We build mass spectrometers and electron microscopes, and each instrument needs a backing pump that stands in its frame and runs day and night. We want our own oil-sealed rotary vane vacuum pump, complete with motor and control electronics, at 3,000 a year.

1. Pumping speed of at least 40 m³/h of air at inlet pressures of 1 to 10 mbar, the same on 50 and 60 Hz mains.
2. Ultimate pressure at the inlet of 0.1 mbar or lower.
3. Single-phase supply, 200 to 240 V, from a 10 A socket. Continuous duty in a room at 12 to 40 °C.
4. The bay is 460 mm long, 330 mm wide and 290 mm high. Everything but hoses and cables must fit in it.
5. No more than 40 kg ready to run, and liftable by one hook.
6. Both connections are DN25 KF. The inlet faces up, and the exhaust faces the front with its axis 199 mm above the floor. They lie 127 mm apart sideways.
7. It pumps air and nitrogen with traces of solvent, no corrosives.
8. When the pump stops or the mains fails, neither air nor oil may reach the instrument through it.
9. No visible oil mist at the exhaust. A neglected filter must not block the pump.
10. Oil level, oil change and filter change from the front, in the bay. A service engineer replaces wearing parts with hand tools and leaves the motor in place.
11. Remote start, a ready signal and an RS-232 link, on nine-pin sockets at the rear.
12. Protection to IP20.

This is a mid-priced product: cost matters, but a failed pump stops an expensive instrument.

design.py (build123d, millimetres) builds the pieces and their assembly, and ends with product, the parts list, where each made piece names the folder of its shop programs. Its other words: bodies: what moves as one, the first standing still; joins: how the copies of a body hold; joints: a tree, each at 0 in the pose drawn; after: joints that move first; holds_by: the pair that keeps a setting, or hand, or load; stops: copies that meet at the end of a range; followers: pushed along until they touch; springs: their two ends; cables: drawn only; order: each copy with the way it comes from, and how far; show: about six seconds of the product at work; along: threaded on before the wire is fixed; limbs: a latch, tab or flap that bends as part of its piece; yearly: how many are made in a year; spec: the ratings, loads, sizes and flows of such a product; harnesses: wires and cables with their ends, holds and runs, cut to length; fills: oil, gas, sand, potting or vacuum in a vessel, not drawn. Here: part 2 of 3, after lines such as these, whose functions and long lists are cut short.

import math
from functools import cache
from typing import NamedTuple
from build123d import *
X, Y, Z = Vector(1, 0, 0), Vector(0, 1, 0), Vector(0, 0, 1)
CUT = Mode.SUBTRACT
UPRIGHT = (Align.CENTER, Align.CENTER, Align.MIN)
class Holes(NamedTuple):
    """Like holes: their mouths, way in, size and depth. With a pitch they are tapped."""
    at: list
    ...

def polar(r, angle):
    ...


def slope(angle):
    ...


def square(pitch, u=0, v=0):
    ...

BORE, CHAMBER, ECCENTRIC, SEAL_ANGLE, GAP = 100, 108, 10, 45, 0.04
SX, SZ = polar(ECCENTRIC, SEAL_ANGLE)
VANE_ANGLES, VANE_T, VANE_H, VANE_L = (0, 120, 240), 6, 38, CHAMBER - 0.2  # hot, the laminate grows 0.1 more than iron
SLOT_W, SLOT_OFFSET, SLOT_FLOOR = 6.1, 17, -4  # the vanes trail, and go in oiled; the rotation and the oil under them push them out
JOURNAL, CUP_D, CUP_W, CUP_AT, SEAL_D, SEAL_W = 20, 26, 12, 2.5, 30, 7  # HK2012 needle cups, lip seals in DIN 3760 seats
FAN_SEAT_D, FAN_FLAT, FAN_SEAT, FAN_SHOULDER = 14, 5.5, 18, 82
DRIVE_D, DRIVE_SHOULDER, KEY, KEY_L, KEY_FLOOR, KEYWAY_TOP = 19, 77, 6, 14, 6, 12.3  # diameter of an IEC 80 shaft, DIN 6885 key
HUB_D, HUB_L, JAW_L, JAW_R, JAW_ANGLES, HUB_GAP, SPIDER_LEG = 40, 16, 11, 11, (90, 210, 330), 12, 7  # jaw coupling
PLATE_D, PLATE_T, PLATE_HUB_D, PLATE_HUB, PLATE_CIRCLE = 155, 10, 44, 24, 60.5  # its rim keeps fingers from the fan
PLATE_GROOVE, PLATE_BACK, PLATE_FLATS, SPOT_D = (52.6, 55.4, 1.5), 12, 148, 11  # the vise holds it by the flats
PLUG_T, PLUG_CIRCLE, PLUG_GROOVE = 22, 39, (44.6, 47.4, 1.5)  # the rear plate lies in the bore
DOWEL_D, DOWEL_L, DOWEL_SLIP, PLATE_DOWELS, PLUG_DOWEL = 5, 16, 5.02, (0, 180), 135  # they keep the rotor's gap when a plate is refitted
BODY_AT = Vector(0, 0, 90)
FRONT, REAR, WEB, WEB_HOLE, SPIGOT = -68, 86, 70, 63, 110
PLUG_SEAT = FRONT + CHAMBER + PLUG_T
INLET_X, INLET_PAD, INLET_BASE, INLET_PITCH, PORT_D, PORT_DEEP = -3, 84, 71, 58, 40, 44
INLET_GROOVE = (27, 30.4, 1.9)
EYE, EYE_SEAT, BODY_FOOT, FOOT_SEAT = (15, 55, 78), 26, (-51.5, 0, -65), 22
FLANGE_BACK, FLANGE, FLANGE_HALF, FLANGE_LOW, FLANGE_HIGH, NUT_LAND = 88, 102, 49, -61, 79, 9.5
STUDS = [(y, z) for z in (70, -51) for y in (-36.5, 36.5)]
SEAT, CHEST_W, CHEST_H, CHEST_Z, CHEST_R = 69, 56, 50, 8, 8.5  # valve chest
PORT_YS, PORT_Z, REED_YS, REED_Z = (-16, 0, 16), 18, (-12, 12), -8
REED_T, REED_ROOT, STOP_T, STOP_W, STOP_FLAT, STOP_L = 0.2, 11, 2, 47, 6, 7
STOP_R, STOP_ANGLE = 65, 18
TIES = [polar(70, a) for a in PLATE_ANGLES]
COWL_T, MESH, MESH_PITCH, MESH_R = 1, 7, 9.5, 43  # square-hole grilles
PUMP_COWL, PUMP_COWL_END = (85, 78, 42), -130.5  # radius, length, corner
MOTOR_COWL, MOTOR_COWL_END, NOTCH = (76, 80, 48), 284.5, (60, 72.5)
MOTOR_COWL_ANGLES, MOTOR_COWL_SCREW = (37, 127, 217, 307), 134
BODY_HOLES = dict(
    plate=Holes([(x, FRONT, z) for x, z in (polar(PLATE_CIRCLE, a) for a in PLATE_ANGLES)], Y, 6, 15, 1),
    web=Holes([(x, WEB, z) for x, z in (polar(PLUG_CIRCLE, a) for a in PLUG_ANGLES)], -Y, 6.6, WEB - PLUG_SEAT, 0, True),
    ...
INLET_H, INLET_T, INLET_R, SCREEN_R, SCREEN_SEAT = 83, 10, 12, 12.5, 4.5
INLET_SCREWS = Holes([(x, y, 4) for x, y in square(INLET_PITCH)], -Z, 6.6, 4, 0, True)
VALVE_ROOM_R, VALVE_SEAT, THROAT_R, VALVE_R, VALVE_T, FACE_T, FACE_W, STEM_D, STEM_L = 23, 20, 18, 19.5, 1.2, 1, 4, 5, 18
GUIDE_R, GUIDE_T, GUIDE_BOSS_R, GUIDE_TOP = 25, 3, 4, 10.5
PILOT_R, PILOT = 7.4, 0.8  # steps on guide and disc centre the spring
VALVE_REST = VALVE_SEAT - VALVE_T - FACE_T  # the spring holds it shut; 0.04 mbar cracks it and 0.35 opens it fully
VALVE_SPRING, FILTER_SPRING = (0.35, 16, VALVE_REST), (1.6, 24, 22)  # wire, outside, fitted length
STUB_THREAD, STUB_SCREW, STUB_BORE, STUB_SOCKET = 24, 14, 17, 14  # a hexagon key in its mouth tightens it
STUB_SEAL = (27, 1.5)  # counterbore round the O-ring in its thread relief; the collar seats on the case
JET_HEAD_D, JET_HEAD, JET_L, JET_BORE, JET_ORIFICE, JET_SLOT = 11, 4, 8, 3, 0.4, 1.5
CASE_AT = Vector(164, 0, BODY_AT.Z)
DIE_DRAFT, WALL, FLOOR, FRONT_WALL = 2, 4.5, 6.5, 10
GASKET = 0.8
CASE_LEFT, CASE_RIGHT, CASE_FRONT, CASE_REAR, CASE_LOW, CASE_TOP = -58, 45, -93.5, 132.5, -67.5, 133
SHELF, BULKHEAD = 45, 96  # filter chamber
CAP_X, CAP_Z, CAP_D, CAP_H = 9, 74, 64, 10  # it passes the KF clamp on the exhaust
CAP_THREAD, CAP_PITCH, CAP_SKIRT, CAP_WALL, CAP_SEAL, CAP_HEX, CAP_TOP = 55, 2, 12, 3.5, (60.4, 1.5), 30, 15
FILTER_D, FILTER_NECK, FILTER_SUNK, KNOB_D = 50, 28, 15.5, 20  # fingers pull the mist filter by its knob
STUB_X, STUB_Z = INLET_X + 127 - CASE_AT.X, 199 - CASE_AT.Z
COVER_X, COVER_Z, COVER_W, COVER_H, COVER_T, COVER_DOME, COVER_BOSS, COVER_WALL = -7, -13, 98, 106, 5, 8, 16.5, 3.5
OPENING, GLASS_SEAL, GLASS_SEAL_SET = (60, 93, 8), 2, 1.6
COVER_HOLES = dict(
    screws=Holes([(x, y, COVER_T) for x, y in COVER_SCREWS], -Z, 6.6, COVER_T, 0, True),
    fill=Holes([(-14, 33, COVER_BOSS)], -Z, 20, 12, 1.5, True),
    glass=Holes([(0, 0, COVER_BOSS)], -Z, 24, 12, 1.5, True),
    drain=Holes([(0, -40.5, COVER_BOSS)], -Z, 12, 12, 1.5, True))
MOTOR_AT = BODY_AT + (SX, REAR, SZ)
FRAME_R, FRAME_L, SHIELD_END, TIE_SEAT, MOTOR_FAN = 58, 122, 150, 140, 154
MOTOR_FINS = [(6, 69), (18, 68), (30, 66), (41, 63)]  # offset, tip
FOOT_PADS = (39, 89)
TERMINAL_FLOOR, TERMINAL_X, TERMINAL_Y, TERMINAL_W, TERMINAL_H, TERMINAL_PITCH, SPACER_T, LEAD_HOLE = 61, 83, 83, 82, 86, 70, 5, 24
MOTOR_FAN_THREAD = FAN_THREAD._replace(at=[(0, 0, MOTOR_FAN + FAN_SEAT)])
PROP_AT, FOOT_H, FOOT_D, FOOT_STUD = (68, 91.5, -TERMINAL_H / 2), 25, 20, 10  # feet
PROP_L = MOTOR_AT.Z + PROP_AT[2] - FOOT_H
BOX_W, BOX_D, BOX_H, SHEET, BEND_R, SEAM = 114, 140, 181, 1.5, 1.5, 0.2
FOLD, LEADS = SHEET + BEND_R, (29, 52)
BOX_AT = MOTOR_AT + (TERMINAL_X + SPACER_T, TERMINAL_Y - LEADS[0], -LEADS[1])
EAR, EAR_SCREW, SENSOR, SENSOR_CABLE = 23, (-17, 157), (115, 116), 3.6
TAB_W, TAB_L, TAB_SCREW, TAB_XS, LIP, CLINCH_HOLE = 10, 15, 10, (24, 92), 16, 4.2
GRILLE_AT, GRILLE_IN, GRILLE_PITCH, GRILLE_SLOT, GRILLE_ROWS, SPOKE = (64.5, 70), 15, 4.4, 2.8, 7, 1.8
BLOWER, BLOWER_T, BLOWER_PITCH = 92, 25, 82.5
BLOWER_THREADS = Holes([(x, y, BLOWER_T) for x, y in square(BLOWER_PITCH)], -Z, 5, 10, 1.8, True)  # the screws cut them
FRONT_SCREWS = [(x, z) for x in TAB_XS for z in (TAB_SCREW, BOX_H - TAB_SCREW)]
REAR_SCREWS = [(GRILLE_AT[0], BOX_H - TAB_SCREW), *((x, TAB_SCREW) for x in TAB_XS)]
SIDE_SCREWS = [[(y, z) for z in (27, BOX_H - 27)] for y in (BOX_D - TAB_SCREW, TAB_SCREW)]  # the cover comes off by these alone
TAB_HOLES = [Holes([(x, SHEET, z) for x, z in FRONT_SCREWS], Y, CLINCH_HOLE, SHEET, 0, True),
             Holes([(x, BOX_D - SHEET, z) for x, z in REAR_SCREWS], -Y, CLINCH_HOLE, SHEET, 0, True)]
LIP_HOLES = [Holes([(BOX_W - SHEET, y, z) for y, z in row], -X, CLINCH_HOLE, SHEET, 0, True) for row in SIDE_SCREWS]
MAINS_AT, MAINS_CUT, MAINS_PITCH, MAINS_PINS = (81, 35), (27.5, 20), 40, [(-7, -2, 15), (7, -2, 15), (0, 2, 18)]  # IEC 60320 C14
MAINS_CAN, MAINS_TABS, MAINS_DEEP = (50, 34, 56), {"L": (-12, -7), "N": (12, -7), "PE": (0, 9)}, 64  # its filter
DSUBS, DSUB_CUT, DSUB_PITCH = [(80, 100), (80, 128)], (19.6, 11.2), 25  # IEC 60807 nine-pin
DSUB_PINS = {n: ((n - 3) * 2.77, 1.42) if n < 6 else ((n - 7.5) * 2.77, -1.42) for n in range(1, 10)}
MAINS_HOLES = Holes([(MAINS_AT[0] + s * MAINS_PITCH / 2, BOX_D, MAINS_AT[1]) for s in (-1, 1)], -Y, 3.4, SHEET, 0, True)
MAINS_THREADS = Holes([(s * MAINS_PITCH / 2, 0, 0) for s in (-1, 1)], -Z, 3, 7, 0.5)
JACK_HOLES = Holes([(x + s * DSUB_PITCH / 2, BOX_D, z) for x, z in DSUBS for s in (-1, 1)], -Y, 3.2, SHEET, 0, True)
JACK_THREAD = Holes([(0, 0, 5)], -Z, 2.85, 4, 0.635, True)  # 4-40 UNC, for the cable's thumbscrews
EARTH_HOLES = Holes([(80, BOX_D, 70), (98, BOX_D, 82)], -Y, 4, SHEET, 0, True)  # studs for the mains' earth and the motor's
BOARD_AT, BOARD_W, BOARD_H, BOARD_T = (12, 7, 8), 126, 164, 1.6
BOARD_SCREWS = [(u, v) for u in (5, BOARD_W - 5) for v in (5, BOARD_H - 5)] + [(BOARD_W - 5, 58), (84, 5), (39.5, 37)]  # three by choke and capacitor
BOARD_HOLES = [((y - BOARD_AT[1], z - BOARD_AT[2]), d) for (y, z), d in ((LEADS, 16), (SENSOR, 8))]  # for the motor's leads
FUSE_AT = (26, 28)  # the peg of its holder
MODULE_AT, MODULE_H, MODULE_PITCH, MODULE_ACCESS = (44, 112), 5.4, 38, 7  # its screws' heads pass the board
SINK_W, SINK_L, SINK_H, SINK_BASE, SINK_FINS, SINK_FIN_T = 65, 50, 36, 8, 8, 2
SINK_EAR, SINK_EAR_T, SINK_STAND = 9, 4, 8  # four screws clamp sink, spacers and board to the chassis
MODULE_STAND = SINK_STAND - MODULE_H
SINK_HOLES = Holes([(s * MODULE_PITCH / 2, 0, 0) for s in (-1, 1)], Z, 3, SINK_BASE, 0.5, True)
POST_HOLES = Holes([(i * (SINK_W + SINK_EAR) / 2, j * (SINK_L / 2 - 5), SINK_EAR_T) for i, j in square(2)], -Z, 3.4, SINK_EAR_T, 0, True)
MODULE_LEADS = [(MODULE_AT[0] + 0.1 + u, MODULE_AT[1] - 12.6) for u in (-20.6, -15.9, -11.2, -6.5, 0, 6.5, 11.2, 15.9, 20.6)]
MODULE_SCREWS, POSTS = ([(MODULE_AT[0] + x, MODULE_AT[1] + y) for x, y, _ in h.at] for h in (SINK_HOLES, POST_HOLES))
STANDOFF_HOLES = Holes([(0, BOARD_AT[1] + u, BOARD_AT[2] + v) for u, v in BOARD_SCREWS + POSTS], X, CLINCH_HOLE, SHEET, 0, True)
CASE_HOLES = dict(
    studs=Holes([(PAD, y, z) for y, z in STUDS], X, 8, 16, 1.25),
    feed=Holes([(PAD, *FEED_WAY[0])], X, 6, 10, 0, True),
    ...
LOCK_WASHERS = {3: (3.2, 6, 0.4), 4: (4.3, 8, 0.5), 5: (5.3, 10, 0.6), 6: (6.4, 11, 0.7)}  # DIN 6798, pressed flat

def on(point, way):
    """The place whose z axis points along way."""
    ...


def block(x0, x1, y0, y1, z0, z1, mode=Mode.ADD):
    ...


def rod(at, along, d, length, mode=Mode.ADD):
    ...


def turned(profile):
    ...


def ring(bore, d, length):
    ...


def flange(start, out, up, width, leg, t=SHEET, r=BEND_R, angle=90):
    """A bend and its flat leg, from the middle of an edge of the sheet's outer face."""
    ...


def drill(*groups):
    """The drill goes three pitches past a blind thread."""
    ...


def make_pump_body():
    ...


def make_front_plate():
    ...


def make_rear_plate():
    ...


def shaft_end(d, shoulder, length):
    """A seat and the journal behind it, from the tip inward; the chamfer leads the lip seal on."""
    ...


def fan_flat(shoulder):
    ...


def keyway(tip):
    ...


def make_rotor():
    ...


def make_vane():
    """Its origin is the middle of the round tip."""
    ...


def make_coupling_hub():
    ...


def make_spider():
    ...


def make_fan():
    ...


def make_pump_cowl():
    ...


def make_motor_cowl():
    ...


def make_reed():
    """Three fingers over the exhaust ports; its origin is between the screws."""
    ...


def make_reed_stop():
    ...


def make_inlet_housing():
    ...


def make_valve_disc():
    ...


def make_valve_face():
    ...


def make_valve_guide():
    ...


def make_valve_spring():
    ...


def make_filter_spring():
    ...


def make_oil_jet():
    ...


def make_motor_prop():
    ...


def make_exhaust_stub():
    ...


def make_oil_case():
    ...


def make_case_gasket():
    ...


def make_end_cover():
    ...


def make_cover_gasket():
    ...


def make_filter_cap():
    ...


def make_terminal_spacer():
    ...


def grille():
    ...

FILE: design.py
def make_inverter_chassis():
    width, length = BOX_D - 2 * (SHEET + SEAM), BOX_W - SHEET - SEAM
    with BuildPart() as part:
        with BuildSketch(Plane.YZ) as wall:
            Polygon((-EAR, FOLD), (BOX_D, FOLD), (BOX_D, BOX_H - FOLD), (-EAR, BOX_H - FOLD), align=None)
            fillet(wall.vertices().group_by(Axis.X)[0], 10)
            for places, d in (([LEADS], LEAD_HOLE), ([SENSOR], 16), (square(TERMINAL_PITCH, *LEADS), 5.5), ([EAR_SCREW], 5)):
                with Locations(*places):
                    Circle(d / 2, mode=CUT)
        extrude(amount=SHEET)
        flange((0, BOX_D / 2, FOLD), -Z, X, width, length - FOLD)
        flange((0, BOX_D / 2, BOX_H - FOLD), Z, X, width, length - FOLD)
        fillet(part.edges().filter_by(Axis.Z).group_by(Axis.X)[-1], 2)
        for holes in TAB_HOLES:
            for x, y, z in holes.at:
                face, up = (BOX_H, -Z) if z > BOX_H / 2 else (0, Z)
                root = y + holes.along.Y * FOLD
                block(x - TAB_W / 2, x + TAB_W / 2, y, root, face, face + up.Z * SHEET, CUT)
                with BuildSketch(Plane.XY.offset(face)):  # bend reliefs
                    with Locations((x, y)), GridLocations(TAB_W + 1.6, 0, 2, 1):
                        SlotCenterToCenter(2 * FOLD + 0.6, 1.6, rotation=90)
                extrude(amount=SHEET, both=True, mode=CUT)
                flange((x, root, face), -holes.along, up, TAB_W, TAB_L - FOLD)
        with BuildSketch(Plane.XY.offset(BOX_H)):
            with Locations(GRILLE_AT):
                add(grille())
                with Locations(*square(BLOWER_PITCH)):
                    Circle(2.65)
        extrude(amount=-SHEET, mode=CUT)
        drill(*TAB_HOLES, STANDOFF_HOLES)
    return part.part


def make_inverter_cover():
    with BuildPart() as part:
        with BuildSketch(Plane.YZ.offset(BOX_W)):
            RectangleRounded(BOX_D, BOX_H, 1, align=Align.MIN)
            with Locations(*SIDE_SCREWS[0], *SIDE_SCREWS[1]):
                Circle(1.8, mode=CUT)
            with Locations((BOX_D / 2, 48)), GridLocations(54, 6, 2, 13):  # air outlet; the floor under the mains parts is shut
                SlotOverall(50, 3, mode=CUT)
        extrude(amount=-SHEET)
    return part.part


def box_panel(y, inward):
    """An end wall of the box, with a lip for the cover."""
    block(SHEET + SEAM, BOX_W - SHEET - FOLD, y, y + inward.Y * SHEET, 0, BOX_H)
    flange((BOX_W - SHEET - FOLD, y, BOX_H / 2), X, inward, BOX_H - 2 * FOLD, LIP - FOLD)


def make_front_panel():
    with BuildPart() as part:
        box_panel(0, Y)
        with BuildSketch(Plane.YZ.offset(BOX_W)):  # notches let a driver reach the board's screws
            with Locations(*[(LIP, z) for _, y, z in STANDOFF_HOLES.at if y < LIP]):
                SlotOverall(LIP, 9)
        extrude(amount=-2 * FOLD, mode=CUT)
        drill(Holes([(x, 0, z) for x, z in FRONT_SCREWS], Y, 3.6, SHEET), LIP_HOLES[1])
    return part.part


def make_socket_panel():
    with BuildPart() as part:
        box_panel(BOX_D, -Y)
        with BuildSketch(Plane.XZ.offset(-BOX_D)):
            with Locations(MAINS_AT):
                RectangleRounded(*MAINS_CUT, 2)
            with Locations(*DSUBS):
                RectangleRounded(*DSUB_CUT, 2)
        extrude(amount=SHEET, mode=CUT)
        drill(Holes([(x, BOX_D, z) for x, z in REAR_SCREWS], -Y, 3.6, SHEET), LIP_HOLES[0], MAINS_HOLES, JACK_HOLES, EARTH_HOLES)
    return part.part


def make_inverter_board():
    with BuildPart() as part:
        with BuildSketch():
            Rectangle(BOARD_W, BOARD_H, align=Align.MIN)
            for places, d in ((BOARD_SCREWS + POSTS, 3.2), (MODULE_SCREWS, MODULE_ACCESS), (MODULE_LEADS, 1.5), ([FUSE_AT], 2.7),
                              *(([p], d) for p, d in BOARD_HOLES)):
                with Locations(*places):
                    Circle(d / 2, mode=CUT)
        extrude(amount=BOARD_T)
    return part.part


def sink_outline():
    pitch, points = (SINK_W - SINK_FIN_T) / (SINK_FINS - 1), []
    for x in (k * pitch - SINK_W / 2 for k in range(SINK_FINS)):
        points += [(x - 0.5, SINK_BASE), (x, SINK_H), (x + SINK_FIN_T, SINK_H), (x + SINK_FIN_T + 0.5, SINK_BASE)]
    ear = [(SINK_W / 2, SINK_EAR_T), (SINK_W / 2 + SINK_EAR, SINK_EAR_T), (SINK_W / 2 + SINK_EAR, 0)]
    return [*((-x, z) for x, z in reversed(ear)), *points[1:-1], *ear]


def make_heat_sink():
    with BuildPart() as part:
        with BuildSketch(Plane.XZ):
            Polygon(*sink_outline(), align=None)
        extrude(amount=SINK_L / 2, both=True)
        drill(SINK_HOLES, POST_HOLES)
    return part.part


# Bought units
def make_motor():
    with BuildPart() as part:
        with BuildSketch(Plane.XZ.offset(-2)):
            for offset, tip in MOTOR_FINS:
                with GridLocations(2 * offset, 0, 2, 1):
                    SlotOverall(2 * tip, 2.4, rotation=90)
                with GridLocations(0, 2 * offset, 1, 2):
                    SlotOverall(2 * tip, 2.4)
        extrude(amount=2 - FRAME_L)
        with Locations(on((0, 0, 0), Y)):
            add(turned([(0, 0), (66, 0), (74.5, 10), (74.5, FRAME_L), (0, FRAME_L)]), mode=Mode.INTERSECT)
            add(turned([(0, -3.5), (SPIGOT / 2 - 0.02, -3.5), (SPIGOT / 2 - 0.02, 0), (62, 0), (62, 4), (FRAME_R, 8), (FRAME_R, FRAME_L),
                        (61, FRAME_L), (61, TIE_SEAT), (30, SHIELD_END), (0, SHIELD_END)]))
        with BuildSketch(Plane.XZ.offset(-TIE_SEAT)):  # end shield's lugs
            with PolarLocations(68, 4, MOTOR_COWL_ANGLES[0] + 4):
                Rectangle(22, 20)
            Circle(MOTOR_COWL[0] - COWL_T - 0.1, mode=Mode.INTERSECT)
        extrude(amount=12)
        with Locations(*[(0, y, 0) for y in FOOT_PADS]):  # nut pockets and pads for bolt-on feet
            with Locations(*[(36 * x, y, 49 * z) for x, z in square(2) for y in (-6, 6)]):
                Box(14, 3.4, 29)
            with Locations((-52, 0, 36), (-52, 0, -36)):
                Box(28, 18, 16)
            with Locations(on((-61, 0, 43), X), on((-61, 0, -43), X)):
                Cylinder(3.3, 12, mode=CUT)
        block(-8, -4, 0, 17, 61, 72, CUT)
        with BuildSketch(Plane.XY.offset(50)):  # earth lug and rating plate's bosses
            with Locations((-2, 6.5)):
                RectangleRounded(19, 10, 3)
            with Locations((6, 42.5), (6, 95)):
                SlotOverall(16, 6, rotation=90)
        extrude(amount=19.5)
        drill(Holes([(6, y + dy, 70) for y in (42.5, 95) for dy in (-3, 3)], -Z, 2.4, 7), Holes([(-6.5, 6.5, 70)], -Z, 4, 8))
        with BuildSketch(Plane.YZ.offset(TERMINAL_X)):
            with Locations((TERMINAL_Y, 0)):
                RectangleRounded(TERMINAL_W, TERMINAL_H, 5)
        extrude(amount=38 - TERMINAL_X)
        block(40, 66, 4, 35, -42, 42)
        for z in (-27, -9, 9, 27):
            block(60, 74, 5, 30, z - 3, z + 3)
        block(38, 69, 36, 39, -42, 42)
        with BuildSketch(Plane.XY.offset(TERMINAL_H / 2)):  # ridges that tie the cable entries to each other and to the frame
            with Locations((78, TERMINAL_Y)):
                Rectangle(7, 40)
            with Locations((68, 89), (56, TERMINAL_Y - 30), (56, TERMINAL_Y + 30)):
                Rectangle(16, 2)
        extrude(amount=1.4)
        for y in (TERMINAL_Y - 20, TERMINAL_Y + 20):  # cable entries, left shut
            with Locations((68, y, TERMINAL_H / 2 - 3)):
                add(ring(0, 27, 4.5))
                add(ring(12, 17, 5), mode=CUT)
        rod((60, 89, TERMINAL_H / 2), Z, 9, 1.5)
        block(TERMINAL_FLOOR, TERMINAL_X, TERMINAL_Y - 29, TERMINAL_Y + 29, -29, 29, CUT)
        rod((0, -4, 0), Y, 100, 26, CUT)
        rod((0, 0, 0), Y, JOURNAL + 0.1, SHIELD_END, CUT)
        drill(Holes([(60, 89, TERMINAL_H / 2 + 2)], -Z, 4, 9), Holes([(x, 0, z) for x, z in TIES], Y, 5.5, TIE_SEAT),
              Holes([(TERMINAL_X, y, z) for y, z in square(TERMINAL_PITCH, TERMINAL_Y)], -X, 5, 12, 0.8),
              Holes([PROP_AT], Z, 6, FOOT_STUD + 2), *MOTOR_COWL_THREADS)
    return part.part


MOTOR_COWL_THREADS = [Holes([Y * MOTOR_COWL_SCREW + way * (MOTOR_COWL[0] - COWL_T)], -way, 4, 9)
                      for way in (X.rotate(Axis.Y, -a) for a in MOTOR_COWL_ANGLES)]
ROTOR_AT = BODY_AT + (SX, FRONT + CHAMBER / 2, SZ)
MOTOR_TIP = ROTOR_AT.Y + DRIVE_SHOULDER + HUB_L + HUB_GAP - REAR


def make_motor_shaft():
    drive = [(r, -z) for r, z in shaft_end(DRIVE_D, -MOTOR_TIP - HUB_L, HUB_L)]
    with BuildPart() as part:
        add(turned([(0, MOTOR_TIP), *drive, *reversed(shaft_end(FAN_SEAT_D, MOTOR_FAN, FAN_SEAT)), (0, MOTOR_FAN + FAN_SEAT)]))
        fan_flat(MOTOR_FAN)
        keyway(MOTOR_TIP)
        drill(MOTOR_FAN_THREAD)
    return part.part


def make_mist_filter():
    """From its open neck, below z = 0, to the closed end that holds the bypass valve and the knob."""
    r, neck, knob, end = FILTER_D / 2, FILTER_NECK / 2 - 0.1, KNOB_D / 2, BULKHEAD - CASE_FRONT - FILTER_SUNK
    top = end + FILTER_SPRING[2] - 1
    return turned([(9, -7.5), (neck - 0.8, -7.5), (neck, -6.5), (neck, -5.2), (neck - 1.4, -5.2), (neck - 1.4, -2.5), (neck, -2.5), (neck, 0),
                   (r - 1, 0), (r, 1), (r, end), (knob, end), (knob, end + 3), (6, end + 5), (6, top - 5), (knob, top - 3), (knob, top), (0, top),
                   (0, end - 4), (17, end - 4), (17, 4), (9, 4)])


def make_inlet_screen():
    with BuildPart() as part:
        with BuildSketch():
            Circle(SCREEN_R)
            with Locations(*[p for p in GridLocations(1.5, 1.5, 15, 15).local_locations if p.position.length < INLET_R - 1]):
                Rectangle(1.1, 1.1, mode=CUT)
        extrude(amount=0.5)
        add(ring(2 * INLET_R, 2 * SCREEN_R + 0.09, 1.5))
    return part.part


def make_lifting_eye():
    with BuildPart() as part:
        add(turned([(0, -13), (4, -13), (4, 0), (10, 0), (10, 3), (6, 7), (0, 7)]))
        with Locations(on((0, 0, 18.5), X)):
            Torus(14, 4)
    return part.part


def make_cooling_fan():
    with BuildPart() as part:
        with BuildSketch():
            RectangleRounded(BLOWER, BLOWER, 5)
            Circle(BLOWER / 2 - 1.5, mode=CUT)
            with Locations(*square(BLOWER_PITCH)):
                Circle(2.2, mode=CUT)
        extrude(amount=BLOWER_T)
        with BuildSketch():
            Circle(17)
            Rectangle(BLOWER - 1, 4)
            Rectangle(4, BLOWER - 1)
        extrude(amount=3)
        rod((0, 0, 0), Z, 8, 18)
        drill(BLOWER_THREADS)
    return part.part


def make_cooling_fan_impeller():
    with BuildPart() as part:
        with Locations((0, 0, 13)), PolarLocations(28, 7):
            Box(28, 20, 1.2, rotation=(40, 0, 0))
        rod((0, 0, 3.1), Z, 34, 20)
        rod((0, 0, 0), Z, 8.1, 18.1, CUT)
    return part.part


def make_power_module():
    with BuildPart() as part:
        Box(44.4, 22, MODULE_H, align=UPRIGHT)
        for x, y in ((u - MODULE_AT[0], v - MODULE_AT[1]) for u, v in MODULE_LEADS):
            block(x - 0.6, x + 0.6, y - 0.3, y + 0.3, -MODULE_STAND - BOARD_T - 1, 3)
            block(x - 0.6, x + 0.6, y, 0, 2.4, 3)
        drill(SINK_HOLES._replace(d=3.2, depth=MODULE_H))
    return part.part


def make_mains_inlet():
    """The filter's can lies against the inside of the panel, at z = 0."""
    with BuildPart() as part:
        with BuildSketch():
            RectangleRounded(*MAINS_CAN[:2], 3)
        extrude(amount=-MAINS_CAN[2])
        with BuildSketch():
            RectangleRounded(MAINS_CUT[0] - 0.5, MAINS_CUT[1] - 0.5, 2)
        extrude(amount=4)
        with BuildSketch(Plane.XY.offset(4)) as mouth:
            Rectangle(24.5, 16.5)
            chamfer(mouth.vertices().group_by(Axis.Y)[-1], 4.5)
        extrude(amount=-17, mode=CUT)
        for x, y, length in MAINS_PINS:
            block(x - 1, x + 1, y - 2, y + 2, -13, length - 13)
        for x, y in MAINS_TABS.values():
            block(x - 0.4, x + 0.4, y - 3.15, y + 3.15, -MAINS_DEEP, -MAINS_CAN[2])
        drill(MAINS_THREADS)
    return part.part


def make_signal_socket():
    with BuildPart() as part:
        Box(31, 12.5, 1, align=UPRIGHT)
        with BuildSketch() as shield:
            Trapezoid(17, 8, 80)
            fillet(shield.vertices(), 2)
        extrude(amount=7, both=True)
        drill(Holes([(s * DSUB_PITCH / 2, 0, 0) for s in (-1, 1)], Z, 3.2, 1),
              Holes([(x, -y, 7) for x, y in DSUB_PINS.values()], -Z, 1.1, 5))
    return part.part


def make_rubber_foot():
    return turned([(0, -FOOT_H), (FOOT_D / 2, -FOOT_H), (FOOT_D / 2, 0), (3, 0), (3, FOOT_STUD), (0, FOOT_STUD)])


def make_lip_seal():
    """Two lips back to back: the outer keeps the air out under vacuum, the inner keeps the oil in while roughing."""
    r, lip, web = SEAL_D / 2, JOURNAL / 2 - 0.15, SEAL_W / 2 - 0.5
    half = [(r, 0), (r - 1.5, 0), (r - 1.5, web), (lip + 2.2, web), (lip + 1.8, 0.5), (lip + 0.8, 0.5), (lip, 1.2), (lip + 1, web)]
    return turned([*half, *((x, SEAL_W - z) for x, z in reversed(half))])


def make_key():
    with BuildPart() as part:
        with BuildSketch():
            SlotOverall(KEY_L, KEY)
        extrude(amount=KEY)
    return part.part


def make_dowel():
    r = DOWEL_D / 2
    return turned([(0, 0), (r - 0.5, 0), (r, 0.5), (r, DOWEL_L - 0.5), (r - 0.5, DOWEL_L), (0, DOWEL_L)])


def grommet(bore, hole):
    r, lip = hole / 2, hole / 2 + 2
    return turned([(bore / 2, -2), (lip - 1, -2), (lip, 0), (r, 0), (r, SHEET), (lip, SHEET), (lip - 1, SHEET + 2), (bore / 2, SHEET + 2)])


def make_cable_grommet():
    with BuildPart() as part:
        add(grommet(SENSOR_CABLE, 16))
        add(turned([(SENSOR_CABLE / 2, -8), (3.5, -8), (4.5, -2), (SENSOR_CABLE / 2, -2)]))
    return part.part


def o_ring(bore, cord):
    with BuildPart() as part:
        Torus((bore + cord) / 2, cord / 2)
    return part.part


def hexagon(flats, z0, z1, mode=Mode.ADD):
    with BuildSketch(Plane.XY.offset(z0)) as section:
        RegularPolygon(flats / 2, 6, major_radius=False)
    extrude(section.sketch, z1 - z0, mode=mode)


def shank(d, length):
    return [(0, -length), (d / 2 - 0.5, -length), (d / 2, 0.5 - length), (d / 2, 0)]


@cache
def stud(d, length):
    return turned([*shank(d, length), (0, 0)])


@cache
def cap_screw(d, length):
    r = {5: 4.25, 6: 5}[d]
    with BuildPart() as part:
        add(turned([*shank(d, length), (r, 0), (r, d - 0.5), (r - 0.5, d), (0, d)]))
        hexagon(d - 1, 0.45 * d, d, CUT)
    return part.part


@cache
def pan_screw(d, length):
    r, h = {3: (2.8, 2.4), 4: (4, 3.1), 5: (4.75, 3.7)}[d]
    with BuildPart() as part:
        add(turned([*shank(d, length), (r, 0), (r, h), (0, h)]))
        fillet(part.edges().filter_by(GeomType.CIRCLE).sort_by(Axis.Z)[-1], 0.55 * h)
        with Locations((0, 0, h)):
            Box(d, 0.2 * d, h, mode=CUT)
            Box(0.2 * d, d, h, mode=CUT)
    return part.part


def make_set_screw():
    with BuildPart() as part:
        add(turned([*shank(5, 6), (0, 0)]))
        hexagon(2.5, -2.3, 0, CUT)
    return part.part


@cache
def nut(d, flats, height, insert=0):
    with BuildPart() as part:
        hexagon(flats, 0, height)
        add(turned([(d / 2, 0), (flats / 2, 0), (flats / 2 + 0.8 * height, height / 2), (flats / 2, height), (d / 2, height)]), mode=Mode.INTERSECT)
        if insert:
            add(ring(d, 0.94 * flats, insert))
    return part.part


@cache
def lock_washer(d):
    return ring(*LOCK_WASHERS[d])


def make_clinch_nut():
    return turned([(1.5, -0.9), (CLINCH_HOLE / 2, -0.9), (CLINCH_HOLE / 2, 0), (3.15, 0), (3.15, 1.5), (1.5, 1.5)])


def hex_plug(d, length, collar, rim, flats, head, window=0):
    with BuildPart() as part:
        add(turned([*shank(d, length), (collar / 2, 0), (collar / 2, rim), (0, rim)]))
        hexagon(flats, rim, head)
        if window:
            rod((0, 0, rim), Z, window, head, CUT)
            rod((0, 0, 0), -Z, window, length, CUT)
    return part.part


def make_jack_screw():
    with BuildPart() as part:
        add(hex_plug(3, 8, 4.6, 0.3, 4.75, 5))
        drill(JACK_THREAD)
    return part.part


def vane_tip(angle):
    """How far along its slot the middle of a vane's tip lies when it touches the bore."""
    along, across = polar(ECCENTRIC, SEAL_ANGLE - angle)
    return math.sqrt((BORE / 2 - VANE_T / 2 - 0.01) ** 2 - (SLOT_OFFSET + across) ** 2) - along


def heads(origin, holes, stand):
    """Places for screws whose heads bear so far outside these holes."""
    return [on(origin + p - holes.along * stand, -holes.along) for p in holes.at]


def backs(origin, holes):
    """Places for nuts behind these holes."""
    return [on(origin + p + holes.along * holes.depth, holes.along) for p in holes.at]


def shaft(y, way):
    return on((SX, y, ROTOR_AT.Z), way)


INLET_AT = BODY_AT + (INLET_X, 0, INLET_PAD)
COVER_AT = on(CASE_AT + (COVER_X, CASE_FRONT - GASKET, COVER_Z), -Y)
CAP_AT = CASE_AT + (CAP_X, CASE_FRONT, CAP_Z)
STUB_AT = CASE_AT + (STUB_X, CASE_FRONT, STUB_Z)
BOARD = on(BOX_AT + BOARD_AT, X)
MAINS = on(BOX_AT + (MAINS_AT[0], BOX_D - SHEET, MAINS_AT[1]), Y) * Rot(Z=180)
BLOWER_AT = BOX_AT + (*GRILLE_AT, BOX_H - SHEET - BLOWER_T)
HUB_YS = (ROTOR_AT.Y + DRIVE_SHOULDER, REAR + MOTOR_TIP + HUB_L)
PORTS = {name: COVER_AT * Pos(COVER_HOLES[name].at[0]) for name in ("fill", "glass", "drain")}

if __name__ == "__main__":
    vane, hub, fan, key, grub, dowel = make_vane(), make_coupling_hub(), make_fan(), make_key(), make_set_screw(), make_dowel()
    foot, seal, socket, needles = make_rubber_foot(), make_lip_seal(), make_signal_socket(), ring(JOURNAL + 0.04, CUP_D, CUP_W)
    fans = [shaft(ROTOR_AT.Y - FAN_SHOULDER, -Y), shaft(REAR + MOTOR_FAN, Y)]
    plates = [(shaft(FRONT, -Y), PLATE_HUB), (shaft(FRONT + CHAMBER, Y), PLUG_T)]
    clinch, on_washer = make_clinch_nut(), {d: Pos(0, 0, t) for d, (_, _, t) in LOCK_WASHERS.items()}
    fan_screws = [p * Pos(0, 0, FAN_SEAT + 1.7) for p in fans]
    cowl_screws = [heads(at, h, COWL_T)[0] for at, holes in ((BODY_AT, BODY_HOLES["cowl"]), (MOTOR_AT, MOTOR_COWL_THREADS)) for h in holes]
    reed_screws = heads(BODY_AT, BODY_HOLES["reed"], REED_T + STOP_T)
    cover_screws = [COVER_AT * Pos(p) for p in COVER_HOLES["screws"].at]
    chassis_screws = [on(BOX_AT + (SHEET, y, z), X) for y, z in square(TERMINAL_PITCH, *LEADS)]
    ear_screw = on(BOX_AT + (0, *EAR_SCREW), -X)
    box_screws = [p for h in TAB_HOLES + LIP_HOLES for p in heads(BOX_AT, h, SHEET)]
    board_screws = [BOARD * Pos(u, v, BOARD_T) for u, v in BOARD_SCREWS]
    module_screws = [BOARD * on((u, v, BOARD_T + MODULE_STAND), -Z) for u, v in MODULE_SCREWS]
    sink_screws = [BOARD * Pos(u, v, BOARD_T + SINK_STAND + SINK_EAR_T) for u, v in POSTS]
    mains_screws = heads(BOX_AT, MAINS_HOLES, SHEET)
    earth_nuts = [p * Pos(0, 0, 0.8) for p in backs(BOX_AT, EARTH_HOLES)]  # over the ring terminals
    assembly = Compound(children=[
        Pos(BODY_AT) * make_pump_body(),  # Pump body-1
        on(BODY_AT + Y * FRONT, -Y) * make_front_plate(),  # Front plate-1
        on(BODY_AT + Y * (FRONT + CHAMBER), Y) * make_rear_plate(),  # Rear plate-1
        on(BODY_AT + Y * (FRONT - PLATE_GROOVE[2] / 2), Y) * o_ring(106, 2),  # Front O-ring-1
        on(BODY_AT + Y * (PLUG_SEAT - PLUG_GROOVE[2] / 2), Y) * o_ring(90, 2),  # Rear O-ring-1
        *[p * Pos(0, 0, CUP_AT) * needles for p, _ in plates],  # Needle bearing
        *[p * Pos(0, 0, end - SEAL_W) * seal for p, end in plates],  # Lip seal
        *[p * cap_screw(6, 20) for p in heads(BODY_AT, BODY_HOLES["plate"], PLATE_T)],  # Front plate screw
        *[p * cap_screw(6, 20) for p in heads(BODY_AT, BODY_HOLES["web"], 0)],  # Rear plate screw
        *[p * dowel for p in heads(BODY_AT, BODY_HOLES["dowels"], -DOWEL_L / 2) + heads(BODY_AT, BODY_HOLES["web_dowel"], -DOWEL_L)],  # Dowel
        on(ROTOR_AT, -Y) * make_rotor(),  # Rotor-1
        *[on(ROTOR_AT, -Y) * Rot(Z=a) * Pos(vane_tip(a), SLOT_OFFSET) * vane for a in VANE_ANGLES],  # Vane
        *[shaft(y, way) * hub for y, way in zip(HUB_YS, (Y, -Y))],  # Coupling hub
        shaft(HUB_YS[0] + HUB_L + (HUB_GAP - JAW_L) / 2, Y) * make_spider(),  # Spider-1
        *[on((SX + KEY_FLOOR, y + s * (HUB_L + 1) / 2, ROTOR_AT.Z), X) * key for y, s in zip(HUB_YS, (1, -1))],  # Key
        *[on((SX + KEY_FLOOR + KEY + 6, y + s * HUB_L / 2, ROTOR_AT.Z), X) * grub for y, s in zip(HUB_YS, (1, -1))],  # Set screw
        Pos(MOTOR_AT) * make_motor(),  # Motor-1
        on(MOTOR_AT, Y) * make_motor_shaft(),  # Motor shaft-1
        *[p * stud(5, 160) for p in heads(BODY_AT, BODY_HOLES["ties"], TIE_SEAT + 8)],  # Tie rod
        *[p * nut(5, 8, 4.7, 6.2) for p in heads(BODY_AT, BODY_HOLES["ties"], TIE_SEAT)],  # Tie nut
        *[p * fan for p in fans],  # Fan
        *[p * Pos(0, 0, FAN_SEAT + 0.2) * ring(5.3, 20, 1.5) for p in fans],  # Fan washer
        *[p * lock_washer(5) for p in fan_screws],  # Fan lock washer
        *[p * on_washer[5] * cap_screw(5, 12) for p in fan_screws],  # Fan screw
        shaft(PUMP_COWL_END, Y) * make_pump_cowl(),  # Pump cowl-1
        shaft(MOTOR_COWL_END, -Y) * make_motor_cowl(),  # Motor cowl-1
        *[p * lock_washer(4) for p in cowl_screws],  # Cowl lock washer
        *[p * on_washer[4] * pan_screw(4, 8) for p in cowl_screws],  # Cowl screw
        on(BODY_AT + (SEAT, 0, REED_Z), X) * make_reed(),  # Reed-1
        on(BODY_AT + (SEAT + REED_T, 0, REED_Z), X) * make_reed_stop(),  # Reed stop-1
        *[p * lock_washer(4) for p in reed_screws],  # Reed lock washer
        *[p * on_washer[4] * pan_screw(4, 8) for p in reed_screws],  # Reed screw
        heads(BODY_AT, BODY_HOLES["jet"], 0)[0] * make_oil_jet(),  # Oil jet-1
        Pos(INLET_AT) * make_valve_guide(),  # Valve guide-1
        Pos(INLET_AT) * make_valve_spring(),  # Valve spring-1
        Pos(INLET_AT + Z * VALVE_REST) * make_valve_disc(),  # Valve disc-1
        Pos(INLET_AT + Z * (VALVE_REST + VALVE_T)) * make_valve_face(),  # Valve face-1
        Pos(INLET_AT - Z * INLET_GROOVE[2] / 2) * o_ring(55, 2.5),  # Inlet O-ring-1
        Pos(INLET_AT) * make_inlet_housing(),  # Inlet housing-1
        *[p * cap_screw(6, 16) for p in heads(INLET_AT, INLET_SCREWS, 0)],  # Inlet screw
        Pos(INLET_AT + Z * (INLET_H - SCREEN_SEAT)) * Rot(Z=45) * make_inlet_screen(),  # Inlet screen-1
        Pos(BODY_AT + EYE) * make_lifting_eye(),  # Lifting eye-1
        Pos(CASE_AT) * make_oil_case(),  # Oil case-1
        on(BODY_AT + X * FLANGE, X) * make_case_gasket(),  # Case gasket-1
        *[p * stud(8, 40) for p in heads(CASE_AT, CASE_HOLES["studs"], 25)],  # Stud
        *[on(BODY_AT + (FLANGE_BACK, y, z), -X) * ring(8.1, 14.8, 1.6) for y, z in STUDS],  # Flange washer
        *[on(BODY_AT + (FLANGE_BACK - 1.6, y, z), -X) * nut(8, 13, 6.8) for y, z in STUDS],  # Flange nut
        COVER_AT * Pos(0, 0, -GASKET) * make_cover_gasket(),  # Cover gasket-1
        COVER_AT * make_end_cover(),  # End cover-1
        *[p * lock_washer(6) for p in cover_screws],  # Cover lock washer
        *[p * on_washer[6] * cap_screw(6, 16) for p in cover_screws],  # Cover screw
        PORTS["fill"] * ring(20.2, 26, 1.5),  # Fill seal-1
        PORTS["fill"] * Pos(0, 0, 1.5) * hex_plug(20, 14, 25, 4, 19, 12),  # Fill plug-1
        PORTS["drain"] * ring(12.2, 18, 1.5),  # Drain seal-1
        PORTS["drain"] * Pos(0, 0, 1.5) * hex_plug(12, 12, 17, 3, 13, 9),  # Drain plug-1
        PORTS["glass"] * Pos(0, 0, (GLASS_SEAL_SET - GLASS_SEAL) / 2) * ring(24.2, 30, GLASS_SEAL),  # Glass seal-1
        PORTS["glass"] * Pos(0, 0, GLASS_SEAL_SET) * hex_plug(24, 12, 32, 3, 27, 8, 18),  # Sight glass-1
        on(CASE_AT + (CAP_X, BULKHEAD, CAP_Z), -Y) * make_mist_filter(),  # Mist filter-1
        on(CASE_AT + (CAP_X, BULKHEAD + 3.85, CAP_Z), Y) * o_ring(24.5, 2),  # Filter O-ring-1
        on(CAP_AT + Y * FILTER_SUNK, -Y) * make_filter_spring(),  # Filter spring-1
        on(CAP_AT + Y * CAP_SEAL[1] / 2, Y) * o_ring(56, 2),  # Cap O-ring-1
        on(CAP_AT, -Y) * make_filter_cap(),  # Filter cap-1
        on(STUB_AT + Y * STUB_SEAL[1] / 2, Y) * o_ring(22, 2),  # Stub O-ring-1
        on(STUB_AT, -Y) * make_exhaust_stub(),  # Exhaust stub-1
        on(MOTOR_AT + PROP_AT, -Z) * make_motor_prop(),  # Motor prop-1
        *[Pos(p) * foot for p in (BODY_AT + BODY_FOOT, MOTOR_AT + PROP_AT - Z * PROP_L, *(CASE_AT + q for q in CASE_HOLES["feet"].at))],  # Rubber foot
        on(MOTOR_AT + (TERMINAL_X, TERMINAL_Y, 0), X) * make_terminal_spacer(),  # Terminal spacer-1
        Pos(BOX_AT) * make_inverter_chassis(),  # Inverter chassis-1
        Pos(BOX_AT) * make_inverter_cover(),  # Inverter cover-1
        Pos(BOX_AT) * make_front_panel(),  # Front panel-1
        Pos(BOX_AT) * make_socket_panel(),  # Socket panel-1
        *[p * lock_washer(5) for p in chassis_screws],  # Chassis lock washer
        *[p * on_washer[5] * pan_screw(5, 16) for p in chassis_screws],  # Chassis screw
        ear_screw * lock_washer(4),  # Ear lock washer-1
        ear_screw * on_washer[4] * pan_screw(4, 8),  # Ear screw-1
        *[p * clinch for h in TAB_HOLES + LIP_HOLES for p in backs(BOX_AT, h)],  # Clinch nut
        *[p * lock_washer(3) for p in box_screws],  # Box lock washer
        *[p * on_washer[3] * pan_screw(3, 6) for p in box_screws],  # Box screw
        on(BOX_AT + (BOX_W - 8, 0, BOX_H - 11), -Y) * ring(0, 6, 8.5),  # Buffer-1
        on(BOX_AT + (0, *LEADS), X) * grommet(18, LEAD_HOLE),  # Grommet-1
        on(BOX_AT + (0, *SENSOR), X) * make_cable_grommet(),  # Cable grommet-1
        Pos(BLOWER_AT) * make_cooling_fan(),  # Cooling fan-1
        Pos(BLOWER_AT) * make_cooling_fan_impeller(),  # Cooling fan impeller-1
        *[p * pan_screw(5, 10) for p in heads(BLOWER_AT, BLOWER_THREADS, SHEET)],  # Grille screw
        *[BOARD * Pos(u, v, -BOARD_AT[0]) * ring(3, 4.2, BOARD_AT[0]) for u, v in BOARD_SCREWS + POSTS],  # Standoff
        BOARD * make_inverter_board(),  # Inverter board-1
        *[p * lock_washer(3) for p in board_screws],  # Board lock washer
        *[p * on_washer[3] * pan_screw(3, 6) for p in board_screws],  # Board screw
        *[BOARD * Pos(u, v, BOARD_T) * ring(3.2, 6, SINK_STAND) for u, v in POSTS],  # Sink spacer
        BOARD * Pos(*MODULE_AT, BOARD_T + MODULE_STAND) * make_power_module(),  # Power module-1
        BOARD * Pos(*MODULE_AT, BOARD_T + MODULE_STAND + MODULE_H) * make_heat_sink(),  # Heat sink-1
        *[p * lock_washer(3) for p in sink_screws],  # Sink lock washer
        *[p * on_washer[3] * pan_screw(3, 20) for p in sink_screws],  # Sink screw
        *[p * lock_washer(3) for p in module_screws],  # Module lock washer
        *[p * on_washer[3] * pan_screw(3, 12) for p in module_screws],  # Module screw
        MAINS * make_mains_inlet(),  # Mains inlet-1
        *[p * lock_washer(3) for p in mains_screws],  # Mains lock washer
        *[p * on_washer[3] * pan_screw(3, 8) for p in mains_screws],  # Mains screw
        *[on(BOX_AT + (x, BOX_D, z), Y) * socket for x, z in DSUBS],  # Signal socket
        *[p * make_jack_screw() for p in heads(BOX_AT, JACK_HOLES, 1)],  # Jack screw
        *[p * nut(3, 5.5, 2.4, 4) for p in backs(BOX_AT, JACK_HOLES)],  # Jack nut
        *[on(BOX_AT + p, -Y) * ring(0, 4, 12) for p in EARTH_HOLES.at],  # Earth stud
        *[p * lock_washer(4) for p in earth_nuts],  # Earth lock washer
        *[p * on_washer[4] * nut(4, 7, 3.2) for p in earth_nuts],  # Earth nut
    ])


def made(name, material, finish, **more):
    return {name: {"folder": name.lower().replace(" ", "_"), "material": material, "finish": finish, **more}}


def bought(name, what, finish="zinc steel", **more):
    return {name: {"bought": what, "finish": finish, **more}}


def rubber(name, what, material="rubber FKM"):
    return bought(name, what, "black rubber", material=material)


def male(d, pitch, length):
    return [{"male": True, "d": d, "pitch": pitch, "from": (0, 0, 0), "to": (0, 0, -length)}]


def female(*groups):
    return [{"male": False, "d": h.d, "pitch": h.pitch, "from": p, "to": h.along * h.depth + p} for h in groups for p in h.at]

def copies(name, first, last=0):
    return [f"{name}-{k}" for k in (range(first, last + 1) if last else range(1, first + 1))]


def put(names, way=None, travel=40, **more):
    return {"put": [names] if isinstance(names, str) else names, **({"from": way, "travel": travel} if way else {}), **more}


def screwed(name, first, last, way, travel=40):
    return [put(copies(f"{name} {kind}", first, last), way, travel) for kind in ("lock washer", "screw")]


def group(name, *steps):
    return {"group": name, "steps": list(steps)}


def wires(source, sink, size, amps, **colours):
    """Like wires, pin to pin, named for their nets."""
    return [[net, f"{source}.{k}", f"{sink}.{k}", f"{size} {colour}", amps] for k, (net, colour) in enumerate(colours.items(), 1)]


def plug(ref):
    return {"board": "Inverter board-1", "ref": ref}


def earth(k):
    return {"on": f"Earth stud-{k}", "by": "ring M4", "at": backs(BOX_AT, EARTH_HOLES)[k - 1].position, "out": -X, "row": -Y}


def signal_harness(name, k, ref, pins, **colours):
    middle = BOX_AT + (DSUBS[k - 1][0], BOX_D - 7, DSUBS[k - 1][1])
    cups = {"on": f"Signal socket-{k}", "by": "solder", "at": middle, "out": -Y, "pins": {str(n): middle + (DSUB_PINS[n][0], 0, DSUB_PINS[n][1]) for n in pins}}
    return {"name": name, "after": WIRED, "ends": {"socket": cups, "board": plug(ref)}, "runs": [["socket", 80, "board"]],
            "wires": [[net, f"socket.{n}", *rest] for n, (net, _, *rest) in zip(pins, wires("socket", "board", "AWG24", 0.02, **colours))]}


WIRED, EARTH_WIRE = "Box screw-7", "1 mm2 green-yellow"
GREY = "#8e9496 paint"
MOTOR = "three-phase pump motor, 4 poles, 230 V 750 W, spigot 110 for tie rods, shaft 19 x 16, second shaft end, with leads and a 130 C thermal switch"
BLOWER_UNIT = "axial fan 92 x 92 x 25, 12 V 1.5 W"
VANE_IN, VANE_OUT = (math.sqrt((BORE / 2 - VANE_T / 2 + s * ECCENTRIC) ** 2 - SLOT_OFFSET ** 2) for s in (-1, 1))
VALVE_OPEN, VALVE_SHUT = GUIDE_TOP + PILOT - VALVE_REST, 0
REED_BEND = STOP_FLAT + STOP_R * slope(STOP_ANGLE / 2)

product = {
    "name": "Rotary vane vacuum pump",
    "yearly": 3000,
    "pieces": {
        **made("Pump body", "cast iron", GREY, threads=female(BODY_HOLES["jet"], BODY_HOLES["ties"])),
        **made("Front plate", "cast iron", GREY),
        **made("Rear plate", "cast iron", "cast iron"),
        **made("Rotor", "case-hardening steel 16MnCr5", "steel"),
        **made("Vane", "phenolic laminate", "#5a3d24 plastic"),
        **made("Coupling hub", "aluminium 6061-T6", "aluminium"),
        **made("Spider", "rubber PU", "#d9822b plastic"),
        **made("Fan", "PA6-GF30", "black plastic"),
        **made("Pump cowl", "steel DC01", GREY),
        **made("Motor cowl", "steel DC01", GREY),
        **made("Reed", "stainless spring steel 301", "stainless steel", flexible=True),
        **made("Reed stop", "steel DC01", "blackened steel"),
        **made("Oil jet", "brass C360", "brass", threads=male(8, 1.25, JET_L)),
        **made("Valve guide", "stainless steel 303", "stainless steel"),
        **made("Valve spring", "stainless steel 304", "stainless steel"),
        **made("Valve disc", "aluminium 6061-T6", "aluminium"),
        **made("Valve face", "rubber FKM", "black rubber"),
        **made("Inlet housing", "aluminium A356", GREY),
        **made("Oil case", "aluminium A356", "#a3aaae paint",
               threads=female(CASE_HOLES["stub"], Holes([(CAP_X, CASE_FRONT, CAP_Z)], Y, CAP_THREAD, FRONT_WALL, CAP_PITCH))),
        **made("Case gasket", "aramid paper", "#c9bfa5 plastic"),
        **made("Cover gasket", "aramid paper", "#c9bfa5 plastic"),
        **made("End cover", "aluminium A380", GREY),
        **made("Filter spring", "stainless steel 304", "stainless steel"),
        **made("Filter cap", "PA6-GF30", "#9aa0a3 plastic", threads=male(CAP_THREAD, CAP_PITCH, CAP_SKIRT)),
        **made("Exhaust stub", "aluminium 6061-T6", "aluminium", threads=male(STUB_THREAD, 1.5, STUB_SCREW)),
        **made("Motor prop", "free-cutting steel 11SMnPb30", "zinc steel", threads=male(6, 1, FOOT_STUD)),
        **made("Terminal spacer", "phenolic laminate", "#7a6240 plastic"),
        **made("Inverter chassis", "stainless steel 304", "stainless steel"),
        **made("Inverter cover", "stainless steel 304", "stainless steel"),
        **made("Front panel", "stainless steel 304", "stainless steel"),
        **made("Socket panel", "stainless steel 304", "stainless steel"),
        **made("Inverter board", "FR4", "green plastic"),
        **made("Heat sink", "aluminium 6063-T6", "aluminium"),
        **bought("Motor", MOTOR, "#989ea3 paint", material="aluminium", grams=7600, threads=female(
            Holes([PROP_AT], Z, 6, FOOT_STUD + 2, 1), *(h._replace(pitch=0.7) for h in MOTOR_COWL_THREADS),
            Holes([(TERMINAL_X, y, z) for y, z in square(TERMINAL_PITCH, TERMINAL_Y)], -X, 5, 12, 0.8))),
        **bought("Motor shaft", MOTOR, "steel", material="steel", grams=390, threads=female(MOTOR_FAN_THREAD)),
        **bought("Needle bearing", "drawn-cup needle bearing HK2012, 20 x 26 x 12", "steel", material="steel", grams=14),
        **rubber("Lip seal", "radial shaft seal 20 x 30 x 7 FKM, type DC with two opposed sprung lips, greased between"),
        **rubber("Front O-ring", "ORING 106x2"),
        **rubber("Rear O-ring", "ORING 90x2"),
        **rubber("Inlet O-ring", "ORING 55x2.5"),
        **rubber("Filter O-ring", "ORING 24.5x2"),
        **rubber("Cap O-ring", "ORING 56x2"),
        **rubber("Stub O-ring", "ORING 22x2"),
        **bought("Mist filter", "oil mist filter cartridge 50 x 174 with knob, porous glass fibre, 0.5 bar bypass", "white plastic", material="glass fibre", grams=120),
        **bought("Inlet screen", "inlet screen 25, stainless mesh in a spring rim", "stainless steel", material="stainless steel", grams=2),
        **bought("Lifting eye", "eye bolt DIN 580 M8", material="steel", grams=60, threads=male(8, 1.25, 13)),
        **bought("Fill plug", "screw plug DIN 910 M20x1.5", material="steel", grams=60, threads=male(20, 1.5, 14)),
        **bought("Drain plug", "screw plug DIN 910 M12x1.5", material="steel", grams=22, threads=male(12, 1.5, 12)),
        **bought("Sight glass", "oil sight glass M24x1.5", "clear", material="clear polyamide PA12", grams=8, threads=male(24, 1.5, 12)),
        **bought("Fill seal", "sealing ring DIN 7603 A 20 x 26", "aluminium", material="aluminium", grams=1),
        **bought("Drain seal", "sealing ring DIN 7603 A 12 x 18", "aluminium", material="aluminium", grams=1),
        **rubber("Glass seal", "flat seal 24 x 30 x 2", "rubber NBR"),
        **bought("Rubber foot", "rubber buffer 20 x 25 with M6 stud", "black rubber", material="rubber NR", grams=18, threads=male(6, 1, -FOOT_STUD)),
        **rubber("Buffer", "self-adhesive rubber buffer 6 x 8.5", "rubber EPDM"),
        **rubber("Grommet", "grommet 18 for a 24 hole", "rubber EPDM"),
        **bought("Cable grommet", "strain relief grommet 3.6 for a 16 hole", "grey rubber", material="rubber EPDM"),
        **bought("Key", "parallel key DIN 6885 A 6 x 6 x 14", "steel", material="steel", grams=4),
        **bought("Fan washer", "penny washer 5.3 x 20 x 1.5", material="steel", grams=3),
        **bought("Flange washer", "spring lock washer DIN 128 A 8", material="steel", grams=1.5),
        **{f"{name} lock washer": {"bought": f"toothed lock washer DIN 6798 A {LOCK_WASHERS[d][0]}", "finish": "zinc steel", "material": "steel"}
           for d, names in {3: "Box Board Sink Module Mains", 4: "Cowl Reed Ear Earth", 5: "Fan Chassis", 6: "Cover"}.items() for name in names.split()},
        **bought("Sink spacer", "solder-on spacer 3.2 x 6 x 8, tinned", material="brass", grams=1.4),
        **bought("Cooling fan", BLOWER_UNIT, "black plastic", material="PBT", grams=60, threads=female(BLOWER_THREADS)),
        **bought("Cooling fan impeller", BLOWER_UNIT, "black plastic", material="PBT", grams=35),
        **bought("Grille screw", "self-tapping fan screw 5 x 10", material="steel", grams=2, threads=male(5, BLOWER_THREADS.pitch, 10)),
        **bought("Power module", "IGBT power module STGIPS10K60T 600 V 10 A, loss 12 W", "black plastic", material="epoxy", grams=14),
        **bought("Mains inlet", "mains inlet IEC 60320 C14 250 V 10 A with two-stage EMC filter: common-mode chokes 2 x 2 mH, X2 1 uF with bleeder, Y2 2 x 10 nF",
                 material="steel", grams=150, threads=female(MAINS_THREADS)),
        **bought("Signal socket", "D-sub 9 socket, solder cups", material="steel", grams=7),
        **bought("Jack screw", "D-sub jack screw M3, 4-40 UNC inside", material="steel", grams=1, threads=male(3, 0.5, 8) + female(JACK_THREAD)),
        **{name: {"bought": size, "finish": "zinc steel"} for size, names in {
            "ISO4762 M6x20": ["Front plate screw", "Rear plate screw"], "ISO4762 M6x16": ["Inlet screw", "Cover screw"],
            "ISO2338 5x16": ["Dowel"], "ROD M5x160": ["Tie rod"], "ISO7040 M5": ["Tie nut"], "ISO4762 M5x12": ["Fan screw"], "ISO4026 M5x6": ["Set screw"],
            "ISO7045 M5x16": ["Chassis screw"], "ISO7045 M4x8": ["Cowl screw", "Reed screw", "Ear screw"],
            "ISO7045 M3x6": ["Box screw", "Board screw"], "ISO7045 M3x8": ["Mains screw"], "ISO7045 M3x12": ["Module screw"], "ISO7045 M3x20": ["Sink screw"],
            "ROD M8x40": ["Stud"], "ISO4032 M8": ["Flange nut"], "ISO4032 M4": ["Earth nut"], "ISO10511 M3": ["Jack nut"]}.items() for name in names},
        **bought("Clinch nut", "CLINCH M3", "stainless steel"),  # these three in the hardened grade for stainless sheet
        **bought("Standoff", "STANDOFF M3x12", "stainless steel"),
        **bought("Earth stud", "STUD M4x12", "stainless steel"),
    },
    "bodies": {
        "frame": [],
        "rotor": ["Rotor-1", "Motor shaft-1", "Spider-1", *(c for n in ("Coupling hub", "Key", "Set screw", "Fan", "Fan washer", "Fan lock washer", "Fan screw")
                  for c in copies(n, 2))],
        **{f"vane {k}": [f"Vane-{k}"] for k in (1, 2, 3)},
        "valve": ["Valve disc-1", "Valve face-1"],
        "impeller": ["Cooling fan impeller-1"],
    },
    "joins": [
        *([f"{name}-{k}", plate, "press"] for name in ("Needle bearing", "Lip seal") for k, plate in ((1, "Front plate-1"), (2, "Rear plate-1"))),
        *([c, "Inverter chassis-1", "press"] for c in copies("Standoff", 11) + copies("Clinch nut", 7)),
        *([c, "Socket panel-1", "press"] for c in copies("Earth stud", 2) + copies("Clinch nut", 8, 9)),
        *([c, "Front panel-1", "press"] for c in copies("Clinch nut", 10, 11)),
        *([c, "Inverter board-1", "solder"] for c in ("Power module-1", *copies("Sink spacer", 4))),
        *([f"Set screw-{k}", f"Coupling hub-{k}", "glue"] for k in (1, 2)),  # thread-locking compound, which a key undoes
        *([c, "Pump body-1", "press"] for c in ("Valve guide-1", *copies("Dowel", 2))), ["Dowel-3", "Rear plate-1", "press"],
        ["Inlet screen-1", "Inlet housing-1", "press"],  # its rim springs in, and comes out for cleaning
        ["Valve face-1", "Valve disc-1", "overmould"], ["Buffer-1", "Front panel-1", "glue"],
    ],
    "joints": [
        {"name": "rotor", "type": "hinge", "on": "frame", "moves": "rotor", "at": ROTOR_AT, "axis": -Y},
        *({"name": f"vane {k}", "type": "slide", "on": "rotor", "moves": f"vane {k}", "axis": X.rotate(Axis.Y, -a),
           "at": ROTOR_AT + Vector(20, 0, SLOT_OFFSET).rotate(Axis.Y, -a), "range": [VANE_IN - vane_tip(a) - 0.1, VANE_OUT - vane_tip(a) + 0.1],
           "holds_by": "load"} for k, a in enumerate(VANE_ANGLES, 1)),  # the bore ends their travel
        {"name": "valve", "type": "slide", "on": "frame", "moves": "valve", "at": INLET_AT, "axis": Z, "range": [VALVE_OPEN, VALVE_SHUT], "holds_by": "load"},
        {"name": "impeller", "type": "hinge", "on": "frame", "moves": "impeller", "at": BLOWER_AT, "axis": Z},
    ],
    # No spring and not their weight: the rotation and the oil pressure under them push the vanes out
    "followers": [{"joint": f"vane {k}", "between": [f"Vane-{k}", "Pump body-1"], "toward": 1} for k in (1, 2, 3)],
    "stops": [{"joint": "valve", "at": VALVE_OPEN, "between": ["Valve disc-1", "Valve guide-1"]},
              {"joint": "valve", "at": VALVE_SHUT, "between": ["Valve face-1", "Inlet housing-1"]}],
    "limbs": [{"name": "reed", "of": "Reed-1", "box": [(-30, REED_BEND, -1), (30, 40, 1)], "at": BODY_AT + (SEAT + REED_T, 0, REED_Z + REED_BEND),
               "axis": Y, "range": [0, STOP_ANGLE]}],
    "springs": [{"copy": "Valve spring-1", "from": ["frame", INLET_AT], "to": ["valve", INLET_AT + Z * VALVE_REST]}],
    "order": [
        put("Pump body-1"), put(copies("Dowel", 2), -Y),
        group("rotor", put("Rear plate-1"), put("Needle bearing-2", Y), put("Lip seal-2", Y), put(["Dowel-3", "Rear O-ring-1"], Y), put("Rotor-1", -Y, 60),
              put("Key-1", X), put("Coupling hub-1", Y), put("Set screw-1", X)),
        put("@rotor", -Y, 180), put(copies("Rear plate screw", 4), Y, 50),
        put(copies("Vane", 3), -Y, 170),
        group("front", put("Front plate-1"), put("Needle bearing-1", -Y), put("Lip seal-1", -Y), put("Front O-ring-1", Y)),
        put("@front", -Y, 60), put(copies("Front plate screw", 4), -Y, 60),
